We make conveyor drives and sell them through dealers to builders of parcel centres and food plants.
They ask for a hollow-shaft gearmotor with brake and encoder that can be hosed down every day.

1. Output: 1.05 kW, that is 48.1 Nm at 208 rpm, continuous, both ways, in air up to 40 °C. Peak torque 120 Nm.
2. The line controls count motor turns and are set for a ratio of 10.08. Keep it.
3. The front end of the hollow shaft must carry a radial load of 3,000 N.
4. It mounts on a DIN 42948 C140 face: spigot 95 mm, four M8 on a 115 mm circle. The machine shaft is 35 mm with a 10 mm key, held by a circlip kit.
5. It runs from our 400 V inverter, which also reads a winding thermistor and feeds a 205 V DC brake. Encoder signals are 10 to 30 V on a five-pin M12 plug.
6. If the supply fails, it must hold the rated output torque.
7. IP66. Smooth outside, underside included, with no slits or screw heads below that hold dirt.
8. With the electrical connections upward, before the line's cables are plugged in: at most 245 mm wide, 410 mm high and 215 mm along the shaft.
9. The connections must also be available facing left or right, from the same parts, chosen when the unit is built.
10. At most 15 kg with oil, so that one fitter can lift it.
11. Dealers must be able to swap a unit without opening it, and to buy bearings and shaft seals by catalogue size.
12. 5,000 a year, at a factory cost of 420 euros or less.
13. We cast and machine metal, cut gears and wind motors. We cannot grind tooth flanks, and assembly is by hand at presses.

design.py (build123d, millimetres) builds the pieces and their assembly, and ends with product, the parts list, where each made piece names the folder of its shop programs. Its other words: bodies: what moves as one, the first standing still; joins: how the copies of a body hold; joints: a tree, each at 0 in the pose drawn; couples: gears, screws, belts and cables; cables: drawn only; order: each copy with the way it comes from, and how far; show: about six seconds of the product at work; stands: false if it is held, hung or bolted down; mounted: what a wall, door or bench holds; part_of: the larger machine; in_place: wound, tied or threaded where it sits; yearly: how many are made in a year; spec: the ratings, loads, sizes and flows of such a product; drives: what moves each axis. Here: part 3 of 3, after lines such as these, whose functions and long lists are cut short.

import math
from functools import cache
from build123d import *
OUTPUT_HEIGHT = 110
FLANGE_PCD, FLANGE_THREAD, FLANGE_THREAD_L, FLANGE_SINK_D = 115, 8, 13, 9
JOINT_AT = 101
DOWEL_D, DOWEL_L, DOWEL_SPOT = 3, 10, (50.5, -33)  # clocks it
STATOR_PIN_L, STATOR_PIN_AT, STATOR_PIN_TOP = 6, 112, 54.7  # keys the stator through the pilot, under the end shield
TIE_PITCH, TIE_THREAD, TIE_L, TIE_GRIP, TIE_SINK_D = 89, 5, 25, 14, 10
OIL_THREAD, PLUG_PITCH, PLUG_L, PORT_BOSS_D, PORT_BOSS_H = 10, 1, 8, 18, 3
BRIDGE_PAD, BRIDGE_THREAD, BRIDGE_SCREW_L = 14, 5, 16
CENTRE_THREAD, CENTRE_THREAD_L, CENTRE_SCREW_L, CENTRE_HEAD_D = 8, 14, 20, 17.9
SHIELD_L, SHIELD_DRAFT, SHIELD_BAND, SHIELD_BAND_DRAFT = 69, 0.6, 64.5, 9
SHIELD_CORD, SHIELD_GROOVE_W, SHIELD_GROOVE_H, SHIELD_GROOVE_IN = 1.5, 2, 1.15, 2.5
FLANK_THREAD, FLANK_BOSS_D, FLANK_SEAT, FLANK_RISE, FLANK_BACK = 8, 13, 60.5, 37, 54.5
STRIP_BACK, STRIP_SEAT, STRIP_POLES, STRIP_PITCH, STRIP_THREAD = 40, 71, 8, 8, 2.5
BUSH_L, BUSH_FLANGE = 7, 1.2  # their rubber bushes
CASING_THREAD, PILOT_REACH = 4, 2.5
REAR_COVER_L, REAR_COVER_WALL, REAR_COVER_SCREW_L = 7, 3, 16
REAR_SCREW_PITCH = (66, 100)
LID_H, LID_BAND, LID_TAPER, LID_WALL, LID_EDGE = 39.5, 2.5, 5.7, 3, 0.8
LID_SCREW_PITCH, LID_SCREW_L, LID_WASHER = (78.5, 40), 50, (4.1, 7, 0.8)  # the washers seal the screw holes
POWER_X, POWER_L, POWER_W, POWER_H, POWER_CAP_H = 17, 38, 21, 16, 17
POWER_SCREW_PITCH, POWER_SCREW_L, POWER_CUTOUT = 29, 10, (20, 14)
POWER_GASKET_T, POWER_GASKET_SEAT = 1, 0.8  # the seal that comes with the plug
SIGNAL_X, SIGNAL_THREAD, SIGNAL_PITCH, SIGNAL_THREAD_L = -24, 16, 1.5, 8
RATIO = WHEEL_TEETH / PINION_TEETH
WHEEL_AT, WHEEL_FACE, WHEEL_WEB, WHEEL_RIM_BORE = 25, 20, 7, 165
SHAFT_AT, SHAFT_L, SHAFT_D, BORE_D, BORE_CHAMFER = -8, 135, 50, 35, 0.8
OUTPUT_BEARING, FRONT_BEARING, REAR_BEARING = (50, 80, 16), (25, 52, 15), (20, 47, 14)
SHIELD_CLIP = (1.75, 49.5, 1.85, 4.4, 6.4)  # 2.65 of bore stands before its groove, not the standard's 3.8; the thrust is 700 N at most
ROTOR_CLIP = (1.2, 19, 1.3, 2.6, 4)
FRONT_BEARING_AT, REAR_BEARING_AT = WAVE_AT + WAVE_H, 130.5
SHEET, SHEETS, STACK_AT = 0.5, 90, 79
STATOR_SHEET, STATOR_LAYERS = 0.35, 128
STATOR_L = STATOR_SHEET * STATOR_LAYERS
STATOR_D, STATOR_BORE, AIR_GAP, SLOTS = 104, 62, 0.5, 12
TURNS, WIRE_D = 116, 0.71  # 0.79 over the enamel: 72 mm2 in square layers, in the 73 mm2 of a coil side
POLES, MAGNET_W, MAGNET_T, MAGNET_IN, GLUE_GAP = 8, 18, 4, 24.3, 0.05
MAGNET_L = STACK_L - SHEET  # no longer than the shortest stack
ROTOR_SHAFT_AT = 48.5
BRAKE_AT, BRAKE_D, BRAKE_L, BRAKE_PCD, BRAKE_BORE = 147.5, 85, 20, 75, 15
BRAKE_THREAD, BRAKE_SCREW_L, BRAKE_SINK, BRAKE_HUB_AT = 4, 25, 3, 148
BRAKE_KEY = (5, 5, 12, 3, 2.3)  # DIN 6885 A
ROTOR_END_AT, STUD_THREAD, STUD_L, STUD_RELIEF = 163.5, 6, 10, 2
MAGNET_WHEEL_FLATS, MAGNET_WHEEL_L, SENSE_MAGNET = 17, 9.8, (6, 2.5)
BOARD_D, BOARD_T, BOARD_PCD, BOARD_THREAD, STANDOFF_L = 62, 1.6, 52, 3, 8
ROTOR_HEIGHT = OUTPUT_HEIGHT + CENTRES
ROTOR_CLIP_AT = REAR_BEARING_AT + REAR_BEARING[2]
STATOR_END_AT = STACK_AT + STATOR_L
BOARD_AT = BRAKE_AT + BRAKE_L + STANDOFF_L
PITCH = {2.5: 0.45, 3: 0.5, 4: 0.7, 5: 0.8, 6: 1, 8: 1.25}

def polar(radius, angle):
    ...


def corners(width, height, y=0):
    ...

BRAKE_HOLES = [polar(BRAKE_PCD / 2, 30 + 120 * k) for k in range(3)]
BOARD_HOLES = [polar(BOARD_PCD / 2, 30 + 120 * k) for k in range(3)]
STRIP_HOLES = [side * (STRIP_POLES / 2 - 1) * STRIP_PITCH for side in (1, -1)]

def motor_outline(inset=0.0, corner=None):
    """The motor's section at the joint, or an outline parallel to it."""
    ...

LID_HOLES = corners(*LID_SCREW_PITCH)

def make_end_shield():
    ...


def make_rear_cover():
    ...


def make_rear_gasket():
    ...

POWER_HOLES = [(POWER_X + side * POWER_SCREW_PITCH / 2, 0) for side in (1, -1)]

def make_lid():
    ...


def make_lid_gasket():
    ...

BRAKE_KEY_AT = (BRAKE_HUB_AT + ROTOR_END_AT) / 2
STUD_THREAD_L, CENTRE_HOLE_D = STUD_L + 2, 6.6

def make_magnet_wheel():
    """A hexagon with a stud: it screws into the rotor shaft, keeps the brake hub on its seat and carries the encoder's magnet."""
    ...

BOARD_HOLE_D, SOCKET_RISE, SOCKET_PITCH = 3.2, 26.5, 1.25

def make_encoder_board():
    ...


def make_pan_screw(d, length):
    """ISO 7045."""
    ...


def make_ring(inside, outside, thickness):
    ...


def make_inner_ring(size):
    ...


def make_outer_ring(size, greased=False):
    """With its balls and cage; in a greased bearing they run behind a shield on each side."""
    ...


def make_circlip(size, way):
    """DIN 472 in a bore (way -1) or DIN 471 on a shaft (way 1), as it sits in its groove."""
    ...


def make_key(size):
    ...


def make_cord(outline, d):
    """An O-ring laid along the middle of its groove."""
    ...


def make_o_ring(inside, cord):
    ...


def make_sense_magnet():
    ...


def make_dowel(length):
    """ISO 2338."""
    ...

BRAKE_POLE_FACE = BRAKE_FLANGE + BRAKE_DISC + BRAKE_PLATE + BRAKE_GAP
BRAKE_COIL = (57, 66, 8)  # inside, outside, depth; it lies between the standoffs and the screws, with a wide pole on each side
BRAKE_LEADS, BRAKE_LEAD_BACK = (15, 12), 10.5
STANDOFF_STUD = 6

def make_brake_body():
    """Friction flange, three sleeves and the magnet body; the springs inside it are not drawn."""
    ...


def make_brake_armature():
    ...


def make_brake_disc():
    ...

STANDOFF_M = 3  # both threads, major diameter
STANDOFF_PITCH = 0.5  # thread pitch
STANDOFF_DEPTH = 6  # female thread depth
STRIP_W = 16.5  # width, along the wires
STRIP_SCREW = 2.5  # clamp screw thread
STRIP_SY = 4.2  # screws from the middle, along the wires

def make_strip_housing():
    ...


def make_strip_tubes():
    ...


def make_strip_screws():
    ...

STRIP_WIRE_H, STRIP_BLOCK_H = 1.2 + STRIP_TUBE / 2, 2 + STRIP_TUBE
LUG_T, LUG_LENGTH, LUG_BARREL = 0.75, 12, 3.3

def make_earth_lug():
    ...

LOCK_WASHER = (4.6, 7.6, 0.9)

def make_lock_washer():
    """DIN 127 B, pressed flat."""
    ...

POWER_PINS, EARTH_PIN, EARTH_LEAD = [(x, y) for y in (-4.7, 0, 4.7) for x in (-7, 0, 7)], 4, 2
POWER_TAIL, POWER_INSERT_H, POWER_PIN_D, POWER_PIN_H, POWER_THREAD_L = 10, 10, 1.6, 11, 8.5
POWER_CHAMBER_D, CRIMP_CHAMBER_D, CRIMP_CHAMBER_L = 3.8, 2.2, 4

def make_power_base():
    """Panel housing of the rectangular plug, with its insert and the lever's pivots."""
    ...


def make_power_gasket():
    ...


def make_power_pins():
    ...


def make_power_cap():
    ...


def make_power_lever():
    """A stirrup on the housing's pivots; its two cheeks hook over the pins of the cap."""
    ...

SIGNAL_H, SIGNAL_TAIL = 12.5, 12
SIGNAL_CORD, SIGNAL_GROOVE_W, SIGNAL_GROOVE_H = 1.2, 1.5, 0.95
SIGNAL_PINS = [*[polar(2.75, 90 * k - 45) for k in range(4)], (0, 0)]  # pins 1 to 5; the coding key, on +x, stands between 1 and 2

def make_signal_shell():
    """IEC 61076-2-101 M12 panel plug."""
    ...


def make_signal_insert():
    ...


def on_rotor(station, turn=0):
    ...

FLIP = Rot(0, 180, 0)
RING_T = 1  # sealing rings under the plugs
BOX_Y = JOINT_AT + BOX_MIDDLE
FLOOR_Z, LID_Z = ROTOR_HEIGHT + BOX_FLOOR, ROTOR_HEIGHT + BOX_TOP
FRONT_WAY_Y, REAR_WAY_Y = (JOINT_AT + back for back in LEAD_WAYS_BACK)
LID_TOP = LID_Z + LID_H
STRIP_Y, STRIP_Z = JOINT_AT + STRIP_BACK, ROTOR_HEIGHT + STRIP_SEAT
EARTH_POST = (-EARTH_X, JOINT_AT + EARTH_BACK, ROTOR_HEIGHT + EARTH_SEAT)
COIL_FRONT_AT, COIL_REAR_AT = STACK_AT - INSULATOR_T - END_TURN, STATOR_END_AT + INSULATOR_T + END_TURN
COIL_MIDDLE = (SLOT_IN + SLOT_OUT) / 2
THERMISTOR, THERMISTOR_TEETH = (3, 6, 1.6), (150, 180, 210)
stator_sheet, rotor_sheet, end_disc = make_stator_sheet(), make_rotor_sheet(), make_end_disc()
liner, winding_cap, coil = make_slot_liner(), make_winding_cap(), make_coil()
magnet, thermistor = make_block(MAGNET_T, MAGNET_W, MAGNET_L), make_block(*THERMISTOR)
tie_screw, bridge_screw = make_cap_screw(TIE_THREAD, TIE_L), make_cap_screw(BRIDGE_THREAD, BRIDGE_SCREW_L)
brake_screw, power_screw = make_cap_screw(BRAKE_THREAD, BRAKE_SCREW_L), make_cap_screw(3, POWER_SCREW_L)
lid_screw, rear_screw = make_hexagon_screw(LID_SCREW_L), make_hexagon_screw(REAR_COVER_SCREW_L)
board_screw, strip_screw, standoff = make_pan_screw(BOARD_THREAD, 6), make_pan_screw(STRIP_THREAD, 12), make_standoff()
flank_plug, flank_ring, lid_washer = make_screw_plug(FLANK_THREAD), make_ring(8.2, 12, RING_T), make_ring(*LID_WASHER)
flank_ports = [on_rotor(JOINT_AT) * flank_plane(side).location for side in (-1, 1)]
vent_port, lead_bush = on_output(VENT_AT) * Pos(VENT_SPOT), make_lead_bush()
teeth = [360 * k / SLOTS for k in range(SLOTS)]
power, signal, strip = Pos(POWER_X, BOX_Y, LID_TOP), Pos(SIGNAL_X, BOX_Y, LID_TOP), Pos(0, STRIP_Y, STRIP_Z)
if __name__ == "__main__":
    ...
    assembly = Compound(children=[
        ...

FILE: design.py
        on_rotor(REAR_BEARING_AT) * make_inner_ring(REAR_BEARING),  # Rear bearing inner-1
        on_rotor(REAR_BEARING_AT) * make_outer_ring(REAR_BEARING, greased=True),  # Rear bearing outer-1
        on_rotor(REAR_BEARING_AT - SHIELD_CLIP[0]) * make_circlip(SHIELD_CLIP, -1),  # Shield circlip-1
        on_rotor(ROTOR_CLIP_AT, 180) * make_circlip(ROTOR_CLIP, 1),  # Rotor circlip-1

        *[on_rotor(STACK_AT + k * STATOR_SHEET) * stator_sheet for k in range(STATOR_LAYERS)],  # Stator sheet
        *[on_rotor(STACK_AT + STATOR_L / 2, turn) * Rot(side, 0, 0) * liner for side in (0, 180) for turn in teeth],  # Slot liner
        *[on_rotor(at, turn) * Rot(side, 0, 0) * winding_cap for at, side in ((STACK_AT, 180), (STATOR_END_AT, 0)) for turn in teeth],  # Winding cap
        *[on_rotor(STACK_AT + STATOR_L / 2, turn) * coil for turn in teeth],  # Coil
        *[on_rotor(COIL_REAR_AT, turn) * Pos(COIL_MIDDLE, 0) * thermistor for turn in THERMISTOR_TEETH],  # Thermistor
        Pos(0, STATOR_PIN_AT, ROTOR_HEIGHT + STATOR_PIN_TOP - STATOR_PIN_L) * make_dowel(STATOR_PIN_L),  # Stator pin-1

        on_rotor(JOINT_AT - DOWEL_L / 2 - 1) * Pos(DOWEL_SPOT) * make_dowel(DOWEL_L),  # Dowel-1
        on_rotor(JOINT_AT) * make_end_shield(),  # End shield-1
        on_rotor(JOINT_AT + SHIELD_GROOVE_H - SHIELD_CORD / 2) * make_cord(motor_outline(SHIELD_GROOVE_IN), SHIELD_CORD),  # Shield O-ring-1
        *[on_rotor(JOINT_AT + TIE_GRIP) * Pos(spot) * tie_screw for spot in corners(TIE_PITCH, TIE_PITCH)],  # Tie screw
        *[port * flank_ring for port in flank_ports],  # Flank plug ring
        *[port * Pos(0, 0, RING_T) * flank_plug for port in flank_ports],  # Flank plug
        Pos(0, BRAKE_KEY_AT, ROTOR_HEIGHT + BRAKE_BORE / 2 - BRAKE_KEY[3]) * Rot(0, 0, 90) * make_key(BRAKE_KEY),  # Brake key-1
        on_rotor(BRAKE_AT) * make_brake_body(),  # Brake body-1
        on_rotor(BRAKE_AT + BRAKE_POLE_FACE) * make_ring(*BRAKE_COIL),  # Brake coil-1
        on_rotor(BRAKE_AT) * make_brake_armature(),  # Brake armature-1
        on_rotor(BRAKE_AT, 90) * make_brake_disc(),  # Brake disc-1
        *[on_rotor(BRAKE_AT + BRAKE_L - BRAKE_SINK) * Pos(spot) * brake_screw for spot in BRAKE_HOLES],  # Brake screw
        on_rotor(ROTOR_END_AT) * make_magnet_wheel(),  # Magnet wheel-1
        on_rotor(ROTOR_END_AT + MAGNET_WHEEL_L - SENSE_MAGNET[1]) * make_sense_magnet(),  # Encoder magnet-1
        *[on_rotor(BRAKE_AT + BRAKE_L) * Pos(spot) * standoff for spot in BOARD_HOLES],  # Standoff
        on_rotor(BOARD_AT + BOARD_T) * FLIP * make_encoder_board(),  # Encoder board-1
        *[on_rotor(BOARD_AT + BOARD_T) * Pos(spot) * board_screw for spot in BOARD_HOLES],  # Board screw
        on_rotor(JOINT_AT + SHIELD_L) * make_rear_gasket(),  # Rear gasket-1
        on_rotor(JOINT_AT + SHIELD_L) * make_rear_cover(),  # Rear cover-1
        *[on_rotor(JOINT_AT + SHIELD_L + REAR_COVER_L) * Pos(spot) * rear_screw for spot in corners(*REAR_SCREW_PITCH)],  # Rear cover screw

        *[Pos(0, y, FLOOR_Z) * lead_bush for y in (FRONT_WAY_Y, REAR_WAY_Y)],  # Lead bush
        strip * make_strip_housing(),  # Terminal strip-1
        strip * make_strip_tubes(),  # Terminal tubes-1
        strip * make_strip_screws(),  # Terminal screws-1
        *[strip * Pos(x, 0, STRIP_BLOCK_H) * strip_screw for x in STRIP_HOLES],  # Terminal strip screw
        Pos(EARTH_POST) * make_earth_lug(),  # Earth lug-1
        Pos(EARTH_POST) * Pos(0, 0, LUG_T) * make_lock_washer(),  # Earth washer-1
        Pos(EARTH_POST) * Pos(0, 0, LUG_T + LOCK_WASHER[2]) * make_pan_screw(CASING_THREAD, 8),  # Earth screw-1
        Pos(0, BOX_Y, LID_Z) * make_lid_gasket(),  # Lid gasket-1
        Pos(0, BOX_Y, LID_Z) * make_lid(),  # Lid-1
        *[Pos(x, BOX_Y + y, LID_TOP) * lid_washer for x, y in LID_HOLES],  # Lid washer
        *[Pos(x, BOX_Y + y, LID_TOP + LID_WASHER[2]) * lid_screw for x, y in LID_HOLES],  # Lid screw
        power * make_power_base(),  # Power plug base-1
        power * make_power_gasket(),  # Power plug gasket-1
        power * make_power_pins(),  # Power plug pins-1
        power * make_power_cap(),  # Power plug cap-1
        power * make_power_lever(),  # Power plug lever-1
        *[Pos(x, BOX_Y, LID_TOP - LID_WALL) * FLIP * power_screw for x, _ in POWER_HOLES],  # Power plug screw
        signal * make_signal_shell(),  # Encoder plug shell-1
        signal * Pos(0, 0, SIGNAL_GROOVE_H - SIGNAL_CORD / 2) * make_o_ring(SIGNAL_THREAD, SIGNAL_CORD),  # Encoder plug O-ring-1
        signal * make_signal_insert(),  # Encoder plug insert-1
    ])


# ================================================================ Product
REARWARD, FORWARD, UPWARD, DOWNWARD = [0, 1, 0], [0, -1, 0], [0, 0, 1], [0, 0, -1]


def copies(name, count):
    return [f"{name}-{k + 1}" for k in range(count)]


def put(names, way, travel, **more):
    return {"put": [names] if isinstance(names, str) else names, "from": way, "travel": travel, **more}


def thread(male, d, start, end, pitch=None):
    return {"male": male, "d": d, "pitch": pitch or PITCH[d], "from": list(start), "to": list(end)}


def made(folder, material, finish, **more):
    return {"folder": folder, "material": material, "finish": finish, **more}


def bought(name, material, finish, grams, **more):
    return {"bought": name, "material": material, "finish": finish, "grams": grams, **more}


def lead(d, colour, *points):
    return {"d": d, "finish": f"{colour} plastic", "through": [["frame", list(spot), list(way)] for spot, way in points]}


def on_stator(radius, angle, station):
    """A point round the rotor's axis, and the way round; the angle counts as the teeth do."""
    (x, z), (dx, dz) = polar(radius, angle), polar(1, angle + 90)
    return (-x, station, ROTOR_HEIGHT + z), (-dx, 0, dz)


def terminal(pole, side):
    """The mouth of a pole of the terminal strip, on its front (-1) or rear (1) side."""
    return (pole - (STRIP_POLES - 1) / 2) * STRIP_PITCH, STRIP_Y + side * (STRIP_W / 2 - 3), STRIP_Z + STRIP_WIRE_H


BEND_R, LOOP_REACH, LOOP_HALF, LOOP_LAYER = 6.5, 35, 14, 1.7


def through_bush(x, y):
    return [((x, y, FLOOR_Z - BUSH_L + 1), UPWARD), ((x, y, FLOOR_Z - 3), UPWARD)]


def from_winding(start, way_x, pole):
    """Up from the end turns through the front bush, then round into the strip."""
    (x, y, z), turn_y = terminal(pole, -1), FRONT_WAY_Y + 0.5 - BEND_R
    return [(start, UPWARD), *through_bush(way_x, FRONT_WAY_Y + 1), (((3 * way_x + x) / 4, turn_y, z - 2 * BEND_R), FORWARD), (((way_x + 3 * x) / 4, turn_y - BEND_R, z - BEND_R), UPWARD),
            ((x, turn_y, z), REARWARD), ((x, y, z), REARWARD)]


def service_loop(x, y, way, layer, end):
    """Slack under the lid, so that it can be laid beside the box: along one side to the box's end, round, and back up to a pin."""
    z, side, (end_x, end_y, _) = LID_Z + 4 + layer * LOOP_LAYER, math.copysign(1, y - BOX_Y), end
    return [((x + way * 1.2 * BEND_R, y - side * 1.5, z), (way, -0.3 * side, 0)), ((way * LOOP_REACH, BOX_Y, z), (0, -side, 0)),
            ((way * (LOOP_REACH - LOOP_HALF), BOX_Y - side * LOOP_HALF, z), (-way, 0, 0)), ((end_x + way * 1.5 * BEND_R, end_y - side * 3, z + 1), (-way, 0.4 * side, 0.2)), (end, UPWARD)]


def to_power_pin(x, y, layer, pin):
    """Through a service loop, and up the pin's crimp chamber."""
    end_x, end_y, mouth = POWER_X + POWER_PINS[pin][0], BOX_Y + POWER_PINS[pin][1], LID_TOP - POWER_TAIL
    return [*service_loop(x, y, -1, layer, (end_x, end_y, mouth)), ((end_x, end_y, mouth + CRIMP_CHAMBER_L), UPWARD)]


def to_power_plug(pole, side, pin):
    x, y, z = terminal(pole, side)
    rise = y + side * (3 + BEND_R)
    return [((x, y, z), (0, side, 0)), ((x, y + side * 3, z), (0, side, 0)), ((x, rise, z + BEND_R), UPWARD), *to_power_pin(x, rise, pole, pin)]


def from_earth():
    x, y, z = EARTH_POST[0] + LUG_LENGTH, EARTH_POST[1], EARTH_POST[2] + LUG_BARREL / 2
    return [((x - 2, y, z), (1, 0, 0)), ((x + BEND_R, y - 2, z + BEND_R + 2), UPWARD), *to_power_pin(x + BEND_R, y - 2, 0, EARTH_PIN)]


def from_brake(x, pole):
    (px, y, z), rise = terminal(pole, 1), REAR_WAY_Y + 1.5
    way_out = [((-x, BRAKE_AT + BRAKE_LEAD_BACK, ROTOR_HEIGHT + math.sqrt((d / 2) ** 2 - x**2)), UPWARD) for d in (BRAKE_COIL[1], BRAKE_D)]
    return [*way_out, *through_bush(2 - x, rise), ((px, rise + 0.5, z - BEND_R), UPWARD), ((px, rise + 0.5 - BEND_R, z), FORWARD), ((px, y, z), FORWARD)]

def from_board(k):
    """From pin k + 1 of the board's socket, whose pin 1 lies toward +x, to the same pin of the M12 plug."""
    x, rise = SOCKET_PITCH * (2 - k), REAR_WAY_Y + 1
    return [((x, BOARD_AT - 2.5, ROTOR_HEIGHT + SOCKET_RISE + 2.5), UPWARD), ((x, BOARD_AT - 3.5, ROTOR_HEIGHT + 38), UPWARD), ((x, BRAKE_AT + BRAKE_L - 3, ROTOR_HEIGHT + 45), FORWARD),
            *through_bush(x, rise), ((x, rise, LID_Z - 2), UPWARD), *service_loop(x, rise, 1, k, (SIGNAL_X + SIGNAL_PINS[k][0], BOX_Y + SIGNAL_PINS[k][1], LID_TOP - SIGNAL_TAIL))]


def on_thermistor(k):
    return on_stator(COIL_MIDDLE, THERMISTOR_TEETH[k], COIL_REAR_AT + 1)


def link(radius, tooth, span):
    """The wire from one coil on to the next, in a 4 kV glass-silicone sleeve where it crosses the front end turns of the other phases."""
    return lead(LINK_D, "yellow", *[on_stator(radius, tooth + turn, LINK_AT) for turn in (3, span / 2, span - 3)])


PHASE_D, SIGNAL_D, LINK_D = 1.6, 1, 1.8
PHASES = [("black", 60, 3, 0), ("brown", 90, 4, 6), ("grey", 120, 5, 7)]  # colour, first coil, pole of the strip, pin of the plug
LINK_AT, LEAD_AT = COIL_FRONT_AT - LINK_D / 2, COIL_REAR_AT + PHASE_D / 2 + 0.1
OUTPUT_TORQUE, GEAR_LIMIT, OUTPUT_RPM = 48.1, 120, 208
SATIN = "satin aluminium"
OUTPUT_BEARING_NAME = "deep groove ball bearing 6010, 50 x 80 x 16"
FRONT_BEARING_NAME = "deep groove ball bearing 6205-2Z/C3, 25 x 52 x 15"
REAR_BEARING_NAME = "deep groove ball bearing 6204-2Z/C3, 20 x 47 x 14"
BRAKE_NAME = "flat spring-applied brake 5 N m, 205 V DC, 15 W, bore 15, 85 x 20"  # a slim type, wound and tapped to order
POWER_NAME = "rectangular panel plug 38 x 21, 8 shrouded crimp pins 1.6 and leading earth, 400 V, 10 A, with gasket, lever and cap"
SIGNAL_NAME = "circular connector M12 A, 5 pins, male, panel, front mount, 60 V, 4 A"
STRIP_NAME = "terminal strip, 8 poles, 2.5 mm2, 450 V, 24 A"
STATOR_SHEETS, ROTOR_SHEETS = copies("Stator sheet", STATOR_LAYERS), copies("Rotor sheet", SHEETS)
COILS, LINERS, CAPS, MAGNETS = copies("Coil", SLOTS), copies("Slot liner", 2 * SLOTS), copies("Winding cap", 2 * SLOTS), copies("Magnet", POLES)
STRIP_SCREWS = [(terminal(pole, 0)[0], side * STRIP_SY) for pole in range(STRIP_POLES) for side in (-1, 1)]
PLUG_THREAD_SPAN = ((0, 0, -1.5), (0, 0, -PLUG_L), PLUG_PITCH)

product = {
    "name": "Hollow-shaft gearmotor, 1.05 kW, ratio 10.08",
    "yearly": 5000,
    "part_of": "conveyor",
    "stands": False,
    "mounted": ["Housing-1"],
    "pieces": {
        "Housing": made("housing", "aluminium A356", SATIN),
        "End shield": made("end_shield", "aluminium A356", SATIN),
        "Rear cover": made("rear_cover", "aluminium A380", SATIN),
        "Lid": made("lid", "aluminium A380", SATIN),
        "Bottom cover": made("bottom_cover", "aluminium A380", SATIN),
        "Bridge": made("bridge", "aluminium A380", "aluminium"),
        "Screw cap": made("screw_cap", "rubber NBR", "grey rubber"),
        "Rim seal": made("rim_seal", "rubber NBR", "#b4b7b9 rubber"),
        "Lead bush": made("lead_bush", "rubber NBR", "black rubber"),
        "Rear gasket": made("rear_gasket", "rubber NBR", "black rubber"),
        "Lid gasket": made("lid_gasket", "rubber NBR", "black rubber"),
        "Rating plate": made("rating_plate", "stainless steel 304", "stainless steel"),
        "Hollow shaft": made("hollow_shaft", "steel C45", "bright steel"),
        "Wheel": made("wheel", "case-hardening steel 16MnCr5", "steel"),
        "Pinion": made("pinion", "case-hardening steel 16MnCr5", "steel"),
        "Spacer": made("spacer", "steel C45", "steel"),
        "Rotor shaft": made("rotor_shaft", "steel C45", "bright steel", threads=[thread(False, STUD_THREAD, *[(0, 0, ROTOR_END_AT - ROTOR_SHAFT_AT - z) for z in (0, STUD_THREAD_L)])]),
        "Rotor sheet": made("rotor_sheet", "electrical steel M400-50A", "dark grey steel"),
        "Stator sheet": made("stator_sheet", "electrical steel M270-35A", "dark grey steel"),
        "End disc": made("end_disc", "stainless steel 304", "stainless steel"),
        "Stack ring": made("stack_ring", "steel C45", "steel"),
        "Winding cap": made("winding_cap", "PBT-GF30 V0", "beige plastic"),
        "Magnet wheel": made("magnet_wheel", "brass C360", "brass", threads=[thread(True, STUD_THREAD, (0, 0, -STUD_RELIEF), (0, 0, -STUD_L))]),
        "Encoder board": made("encoder_board", "FR4", "green"),
        "Coil": bought(f"enamelled copper wire {WIRE_D}, grade 2, {TURNS} turns", "copper", "copper", 56),  # bought as wire and wound on the tooth of the opened chain; drawn as one block
        "Slot liner": bought("slot insulation laminate NMN 0.25, class F, from the roll, cut, creased and folded round the coil side", "PET", "white plastic", 0.8, flexible=True),
        "Magnet": bought(f"neodymium block magnet N48SH {MAGNET_L} x {MAGNET_W} x {MAGNET_T}", "neodymium", "nickel", 24),
        "Encoder magnet": bought("neodymium disc magnet 6 x 2.5, magnetised across", "neodymium", "nickel", 0.5),
        "Thermistor": bought("PTC thermistor DIN 44082, 130 C", "ceramic", "blue plastic", 0.2),
        "Output bearing inner": bought(OUTPUT_BEARING_NAME, "bearing steel 100Cr6", "bright steel", 85),
        "Output bearing outer": bought(OUTPUT_BEARING_NAME, "bearing steel 100Cr6", "bright steel", 175),
        "Front bearing inner": bought(FRONT_BEARING_NAME, "bearing steel 100Cr6", "bright steel", 40),
        "Front bearing outer": bought(FRONT_BEARING_NAME, "bearing steel 100Cr6", "bright steel", 88),
        "Rear bearing inner": bought(REAR_BEARING_NAME, "bearing steel 100Cr6", "bright steel", 32),
        "Rear bearing outer": bought(REAR_BEARING_NAME, "bearing steel 100Cr6", "bright steel", 74),
        "Output seal": bought("rotary shaft seal 50 x 80 x 8, type AS, nbr", "rubber NBR", "#2f4a73 rubber", 42),
        "Rotor seal": bought("rotary shaft seal 25 x 40 x 7, type AS, fkm", "rubber FKM", "brown rubber", 12),
        "Cover O-ring": bought("O-ring 157 x 2, nbr", "rubber NBR", "black rubber", 2),
        "Centre O-ring": bought("O-ring 10 x 1.5, nbr", "rubber NBR", "black rubber", 0.1),
        "Shield O-ring": bought("O-ring 132 x 1.5, nbr", "rubber NBR", "black rubber", 1),
        "Output circlip": bought("bore circlip DIN 472 80 x 2.5, groove 83.5 x 2.65", "spring steel", "blackened spring steel", 24.4, flexible=True),
        "Shield circlip": bought("bore circlip DIN 472 47 x 1.75, groove 49.5 x 1.85", "spring steel", "blackened spring steel", 6.5, flexible=True),
        "Rotor circlip": bought("shaft circlip DIN 471 20 x 1.2, groove 19 x 1.3", "spring steel", "blackened spring steel", 1.3, flexible=True),
        "Shim": bought("shim ring 63 x 80 x 0.5, steel, DIN 988", "steel strip, cold rolled", "steel", 7.4),
        "Wave spring": bought("wave spring washer for bearing 6205, 51.6 x 43.5 x 0.6, free height 3.5, 100 N at 2.4", "spring steel", "bright steel", 2.9, flexible=True),
        "Wheel key": bought("parallel key DIN6885-3 A 16 x 7 x 32, steel C45", "steel C45", "bright steel", 25),
        "Brake key": bought("parallel key DIN6885 A 5 x 5 x 12, steel C45", "steel C45", "bright steel", 2.1),
        "Brake body": bought(BRAKE_NAME, "mild steel S235", "zinc steel", 380, threads=[thread(False, BOARD_THREAD, (*spot, BRAKE_L), (*spot, BRAKE_L - STANDOFF_STUD - 1.5)) for spot in BOARD_HOLES]),
        "Brake coil": bought(BRAKE_NAME, "enamelled copper wire, potted in epoxy", "black plastic", 45),
        "Brake armature": bought(BRAKE_NAME, "mild steel S235", "nitrided grey steel", 110),
        "Brake disc": bought(BRAKE_NAME, "steel hub, disc with linings", "black linings", 65),
        "Standoff": bought("male-female hexagon standoff M3 x 8 + 6, 5.5 across flats, brass", "brass", "brass", 1.78,
                           threads=[thread(True, STANDOFF_M, (0, 0, -1.5 * STANDOFF_PITCH), (0, 0, -STANDOFF_STUD)), thread(False, STANDOFF_M, (0, 0, STANDOFF_L), (0, 0, STANDOFF_L - STANDOFF_DEPTH))]),
        "Vent valve": bought("spring-loaded vent valve M10x1, 0.2 bar", "brass", "nickel", 14, threads=[thread(True, OIL_THREAD, *PLUG_THREAD_SPAN)]),
        "Drain plug": bought("taper screw plug DIN906 M10x1, stainless steel, hexagon socket 5, coated with thread sealant", "stainless steel 304", "stainless steel", 4,
                             threads=[thread(True, OIL_THREAD, (0, 0, 0), (0, 0, PLUG_L), PLUG_PITCH)]),
        "Flank plug": bought("screw plug DIN908 M8x1, stainless steel, hexagon socket 4", "stainless steel 304", "stainless steel", 5.1, threads=[thread(True, FLANK_THREAD, *PLUG_THREAD_SPAN)]),
        "Oil plug ring": bought("flat sealing ring DIN 7603 10 x 14 x 1, aluminium", "aluminium", "aluminium", 0.2),
        "Flank plug ring": bought("flat sealing ring DIN 7603 8 x 12 x 1, aluminium", "aluminium", "aluminium", 0.2),
        "Lid washer": bought("flat sealing ring M4, 4.1 x 7 x 0.8, aluminium", "aluminium", "aluminium", 0.05),
        "Terminal strip": bought(STRIP_NAME, "pa6", "white plastic", 7),
        "Terminal tubes": bought(STRIP_NAME, "brass", "brass", 7.7, threads=[thread(False, STRIP_SCREW, (*spot, 4.8), (*spot, 5.419)) for spot in STRIP_SCREWS]),
        "Terminal screws": bought(STRIP_NAME, "zinc steel", "zinc steel", 3, threads=[thread(True, STRIP_SCREW, (*spot, 4.8), (*spot, 9.75)) for spot in STRIP_SCREWS]),
        "Earth lug": bought("crimp ring terminal M4, bare, 0.5-1.5 mm2", "copper, tinned", "tin", 0.6),
        "Earth washer": bought("spring lock washer M4, DIN 127 B, 4.1 x 7.6 x 0.9", "zinc steel", "zinc steel", 0.2),
        "Power plug base": bought(POWER_NAME, "PC V0", "#26282a plastic", 18, threads=[thread(False, 3, (x - POWER_X, 0, POWER_GASKET_SEAT), (x - POWER_X, 0, POWER_THREAD_L)) for x, _ in POWER_HOLES]),
        "Power plug gasket": bought(POWER_NAME, "rubber NBR", "black rubber", 0.5),
        "Power plug pins": bought(POWER_NAME, "brass, silver plated", "silver", 4),
        "Power plug cap": bought(POWER_NAME, "PC V0", "#26282a plastic", 6),
        "Power plug lever": bought(POWER_NAME, "PA6-GF30", "#26282a plastic", 2),
        "Encoder plug shell": bought(SIGNAL_NAME, "brass, nickel plated", "nickel", 17, threads=[thread(True, SIGNAL_THREAD, (0, 0, 0), (0, 0, -SIGNAL_THREAD_L), SIGNAL_PITCH)]),
        "Encoder plug O-ring": bought(SIGNAL_NAME, "rubber NBR", "black rubber", 0.1),
        "Encoder plug insert": bought(SIGNAL_NAME, "pa66 with gold-plated pins", "black plastic", 2),
        "Dowel": {"bought": f"ISO2338 {DOWEL_D}x{DOWEL_L}"},
        "Stator pin": {"bought": f"ISO2338 {DOWEL_D}x{STATOR_PIN_L}"},
        # Screws, standoffs and the magnet wheel are set with thread-locking compound; the earth screw goes in dry, on its lock washer.
        "Tie screw": {"bought": f"ISO4762 M{TIE_THREAD}x{TIE_L}"},
        "Bridge screw": {"bought": f"ISO4762 M{BRIDGE_THREAD}x{BRIDGE_SCREW_L}"},
        "Brake screw": {"bought": f"ISO4762 M{BRAKE_THREAD}x{BRAKE_SCREW_L}"},
        "Power plug screw": {"bought": f"ISO4762 M3x{POWER_SCREW_L}"},
        "Centre screw": {"bought": f"ISO10642 M{CENTRE_THREAD}x{CENTRE_SCREW_L}", "finish": "stainless steel"},
        "Lid screw": {"bought": f"ISO4017 M{CASING_THREAD}x{LID_SCREW_L}", "finish": "stainless steel"},
        "Rear cover screw": {"bought": f"ISO4017 M{CASING_THREAD}x{REAR_COVER_SCREW_L}", "finish": "stainless steel"},
        "Board screw": {"bought": f"ISO7045 M{BOARD_THREAD}x6"},
        "Terminal strip screw": {"bought": f"ISO7045 M{STRIP_THREAD}x12"},
        "Earth screw": {"bought": f"ISO7045 M{CASING_THREAD}x8"},
    },
    "bodies": {
        "frame": ["Housing-1"],
        "output": ["Hollow shaft-1", "Wheel key-1", "Wheel-1", "Spacer-1", *copies("Output bearing inner", 2)],
        "rotor": ["Rotor shaft-1", "Pinion-1", *ROTOR_SHEETS, *MAGNETS, *copies("End disc", 2), "Front bearing inner-1", "Rear bearing inner-1", "Stack ring-1", "Rotor circlip-1",
                  "Brake key-1", "Brake disc-1", "Magnet wheel-1", "Encoder magnet-1"],
    },
    "joins": [
        *[[name, "Hollow shaft-1", "press"] for name in ("Wheel-1", *copies("Output bearing inner", 2))],
        *[[name, "Housing-1", "press"] for name in (*copies("Output seal", 2), "Rotor seal-1", *copies("Output bearing outer", 2))],
        *[[name, "Housing-1", "clamp"] for name in copies("Output circlip", 2)],  # they spring out into their grooves
        *[[name, "Housing-1", "press"] for name in STATOR_SHEETS],  # baked into one stack by their varnish, and shrunk in together
        *[[name, "Housing-1", "press"] for name in ("Dowel-1", "Stator pin-1")],  # m6 pins in H7 holes, drawn size on size
        *[[name, "Rotor shaft-1", "press"] for name in ("Pinion-1", *ROTOR_SHEETS, "Stack ring-1", "Front bearing inner-1", "Rear bearing inner-1")],
        *[[name, ROTOR_SHEETS[SHEETS // 2], "glue"] for name in MAGNETS],  # each is bonded to every sheet along its pocket
        ["Encoder magnet-1", "Magnet wheel-1", "glue"],
        *[[name, STATOR_SHEETS[0 if k < SLOTS else -1], "glue"] for k, name in enumerate(CAPS)],
        *[[name, CAPS[SLOTS + k % SLOTS], "glue"] for k, name in enumerate((*COILS, *LINERS))],
        *[[f"Thermistor-{k + 1}", COILS[turn * SLOTS // 360], "glue"] for k, turn in enumerate(THERMISTOR_TEETH)],
        ["Screw cap-1", "Bottom cover-1", "press"],
        *[["Rim seal-1", name, "press"] for name in ("Housing-1", "Bottom cover-1")],
        *[[name, "End shield-1", "press"] for name in copies("Lead bush", 2)],
        ["Rating plate-1", "Housing-1", "glue"],
    ],
    "joints": [
        {"name": "output", "type": "hinge", "on": "frame", "moves": "output", "at": [0, WHEEL_AT, OUTPUT_HEIGHT], "axis": REARWARD},
        {"name": "rotor", "type": "hinge", "on": "frame", "moves": "rotor", "at": [0, STACK_AT, ROTOR_HEIGHT], "axis": REARWARD},
    ],
    "couples": [{"follows": "rotor", "drive": "output", "ratio": -RATIO, "between": ["Pinion-1", "Wheel-1"]}],
    # The motor gives 144 mV per rpm, 4.9 N m at 2.14 A and 14 N m at 6.42 A, with 2.8 ohm a phase; the peak at the output is the gear's limit.
    # At rated load it loses 51 W in the hot copper, 14 in the iron and 5 in its bearings (93.7 %); brake, gear and seals add 43 W.
    # At 40 C the end turns reach about 105 C on a machine's frame and 125 C hung in still air; the thermistors trip at 130 C, the limit of the winding caps and of class 130.
    "drives": [{"joint": "output", "by": ["Coil-1", "Magnet-1"], "rated": OUTPUT_TORQUE, "peak": GEAR_LIMIT, "speed": OUTPUT_RPM * 6, "brake": True}],
    # Supply rails, all from the inverter in its cabinet, which holds the fuses, the current limit, the thermistor trip and the brake's rectifier,
    # and whose torque-off input stops the motor and drops the brake:
    #   motor, 3 x 326 V, 2.14 A rated and 6.42 A peak: power plug, poles 4 to 6 of the strip, 0.75 mm2 PTFE leads, four coils a phase, in star
    #   brake, 205 V DC, 0.07 A: power plug, poles 2 and 3, 0.75 mm2 leads
    #   thermistors, 2.5 V from the inverter's sensor input: power plug, poles 7 and 8, three in series
    #   encoder, 10 to 30 V DC, 0.1 A: M12 plug (1 supply, 2 B, 3 ground, 4 A, 5 index), five leads to the board's socket
    #   earth: the power plug's middle pin, a lug and a screw of its own in the end shield
    "cables": [
        *[lead(PHASE_D, colour, *from_winding(on_stator(COIL_MIDDLE, first, LEAD_AT)[0], 6 * (pole - 4), pole)) for colour, first, pole, _ in PHASES],
        *[lead(PHASE_D, colour, *to_power_plug(pole, 1, pin)) for colour, _, pole, pin in PHASES],
        *[link(COIL_MIDDLE + 3 * (k - 1), first + 90 * step, 90) for k, (_, first, _, _) in enumerate(PHASES) for step in range(3)],
        *[link(COIL_MIDDLE + 5.2, first + 270, 30) for _, first, _, _ in PHASES[:2]],  # star point
        lead(SIGNAL_D, "blue", *from_winding(on_thermistor(0)[0], 11, 6)),
        *[lead(SIGNAL_D, "blue", on_thermistor(k), on_thermistor(k + 1)) for k in range(2)],
        lead(SIGNAL_D, "blue", (on_thermistor(2)[0], (1, 0, 0.5)), (on_stator(COIL_MIDDLE + 9, 180, COIL_REAR_AT + 1)[0], UPWARD), *from_winding(on_stator(COIL_MIDDLE + 8, 145, COIL_REAR_AT + 1)[0], 14, 7)[1:]),
        *[lead(SIGNAL_D, "blue", *to_power_plug(pole, 1, pin)) for pole, pin in ((6, 5), (7, 8))],
        *[lead(PHASE_D, "red", *from_brake(x, pole)) for x, pole in zip(BRAKE_LEADS, (1, 2))],
        *[lead(PHASE_D, "red", *to_power_plug(pole, -1, pin)) for pole, pin in ((1, 3), (2, 1))],
        lead(PHASE_D, "green-yellow", *from_earth()),
        *[lead(SIGNAL_D, colour, *from_board(k)) for k, colour in enumerate(("brown", "white", "blue", "black", "grey"))],
    ],
    "order": [
        {"group": "stator", "steps": [
            {"put": STATOR_SHEETS[:1]},
            *[put(name, REARWARD, 10) for name in STATOR_SHEETS[1:]],
            put(CAPS[:SLOTS], FORWARD, 10), put(CAPS[SLOTS:], REARWARD, 10),
            put(LINERS[:SLOTS], REARWARD, 70), put(LINERS[SLOTS:], REARWARD, 70),
            # The chain of teeth is opened out for this step and closed after it
            {"put": COILS, "in_place": "wound"},
            put(copies("Thermistor", 3), REARWARD, 10)]},
        {"group": "shield", "steps": [
            {"put": ["End shield-1"]},
            put(["Rear bearing inner-1", "Rear bearing outer-1"], FORWARD, 50), put("Shield circlip-1", FORWARD, 40), put("Shield O-ring-1", FORWARD, 10),
            put(copies("Lead bush", 2), UPWARD, 40)]},
        {"group": "rotor", "steps": [
            {"put": ["Rotor shaft-1"]},
            put("End disc-1", REARWARD, 100),
            *[put(name, REARWARD, 100) for name in ROTOR_SHEETS],
            put(MAGNETS, REARWARD, 100), put("End disc-2", REARWARD, 60), put("Stack ring-1", REARWARD, 60),
            put("Pinion-1", FORWARD, 50), put(["Front bearing inner-1", "Front bearing outer-1"], FORWARD, 70),
            # The shaft's front end stands on the press's anvil, and a tube pushes the rear bearing's inner ring home, with the shield on it
            put("@shield", REARWARD, 80), put("Rotor circlip-1", REARWARD, 40), put("Brake key-1", UPWARD, 15)]},
        {"group": "shaft", "steps": [{"put": ["Hollow shaft-1"]}, put("Wheel key-1", UPWARD, 20)]},
        {"group": "cover", "steps": [{"put": ["Bottom cover-1"]}, put("Cover O-ring-1", UPWARD, 10), put("Centre O-ring-1", DOWNWARD, 15)]},
        {"group": "magnet wheel", "steps": [{"put": ["Magnet wheel-1"]}, put("Encoder magnet-1", REARWARD, 10)]},
        {"group": "lid", "steps": [
            {"put": ["Lid-1"]},
            put(["Power plug base-1", "Power plug gasket-1", "Power plug pins-1", "Power plug cap-1", "Power plug lever-1"], UPWARD, 20),
            put(copies("Power plug screw", 2), DOWNWARD, 50),
            put(["Encoder plug shell-1", "Encoder plug O-ring-1", "Encoder plug insert-1"], UPWARD, 20)]},
        {"put": ["Housing-1"]},
        put("@stator", REARWARD, 70), put("Stator pin-1", UPWARD, 20), put("Rotor seal-1", REARWARD, 100), put("Wave spring-1", REARWARD, 100),
        put("Dowel-1", REARWARD, 40), put("@rotor", REARWARD, 120), put(copies("Tie screw", 4), REARWARD, 90),
        {"put": ["Wheel-1"], "path": [[0, 0, -20], [0, 3.5, 0], [0, 0, -190]]},
        put("@shaft", REARWARD, 190), put("Spacer-1", FORWARD, 50),
        put(["Output bearing inner-1", "Output bearing outer-1"], FORWARD, 50), put("Output circlip-1", FORWARD, 30),
        put(["Output bearing inner-2", "Output bearing outer-2"], REARWARD, 120), put("Shim-1", REARWARD, 110), put("Output circlip-2", REARWARD, 110),
        put("Output seal-1", FORWARD, 30), put("Output seal-2", REARWARD, 90),
        put("Bridge-1", DOWNWARD, 60), put(copies("Bridge screw", 2), DOWNWARD, 60),
        put("@cover", DOWNWARD, 40), put("Centre screw-1", DOWNWARD, 50), put("Screw cap-1", DOWNWARD, 20), put("Rim seal-1", DOWNWARD, 35),
        put(["Brake body-1", "Brake coil-1", "Brake armature-1", "Brake disc-1"], REARWARD, 40), put(copies("Brake screw", 3), REARWARD, 40),
        put("@magnet wheel", REARWARD, 30), put(copies("Standoff", 3), REARWARD, 20), put("Encoder board-1", REARWARD, 20), put(copies("Board screw", 3), REARWARD, 20),
        put("Rear gasket-1", REARWARD, 20), put("Rear cover-1", REARWARD, 20), put(copies("Rear cover screw", 4), REARWARD, 30),
        put("Earth lug-1", UPWARD, 30), put("Earth washer-1", UPWARD, 30), put("Earth screw-1", UPWARD, 40),
        put(["Terminal strip-1", "Terminal tubes-1", "Terminal screws-1"], UPWARD, 20), put(copies("Terminal strip screw", 2), UPWARD, 30),
        put("Lid gasket-1", UPWARD, 10), put("@lid", UPWARD, 20), put(copies("Lid washer", 4), UPWARD, 10), put(copies("Lid screw", 4), UPWARD, 60),
        put("Flank plug ring-1", [1, 0, 0], 20), put("Flank plug-1", [1, 0, 0], 20), put("Flank plug ring-2", [-1, 0, 0], 20), put("Flank plug-2", [-1, 0, 0], 20),
        put("Drain plug-1", DOWNWARD, 20),
        # 0.85 litre of oil goes in at the vent port and stands 15 below the output axis; it is not drawn
        put("Oil plug ring-1", REARWARD, 20), put("Vent valve-1", REARWARD, 20),
        put("Rating plate-1", UPWARD, 10),
    ],
    "show": [{"move": {"output": 360}, "seconds": 3.5, "steady": True}, {"move": {"output": 180}, "seconds": 2.5}],
    "spec": {
        "grams": 13500,
        "volts": 400, "watts": 1050, "ip": 66,
        "mates": [["Housing-1", f"PCD {FLANGE_PCD}"]],
        "loads": [{"joint": "output", "newton_metres": GEAR_LIMIT}, {"on": "Hollow shaft-1", "newtons": 3000, "way": DOWNWARD, "at": [0, SHAFT_AT, OUTPUT_HEIGHT]}],
    },
}
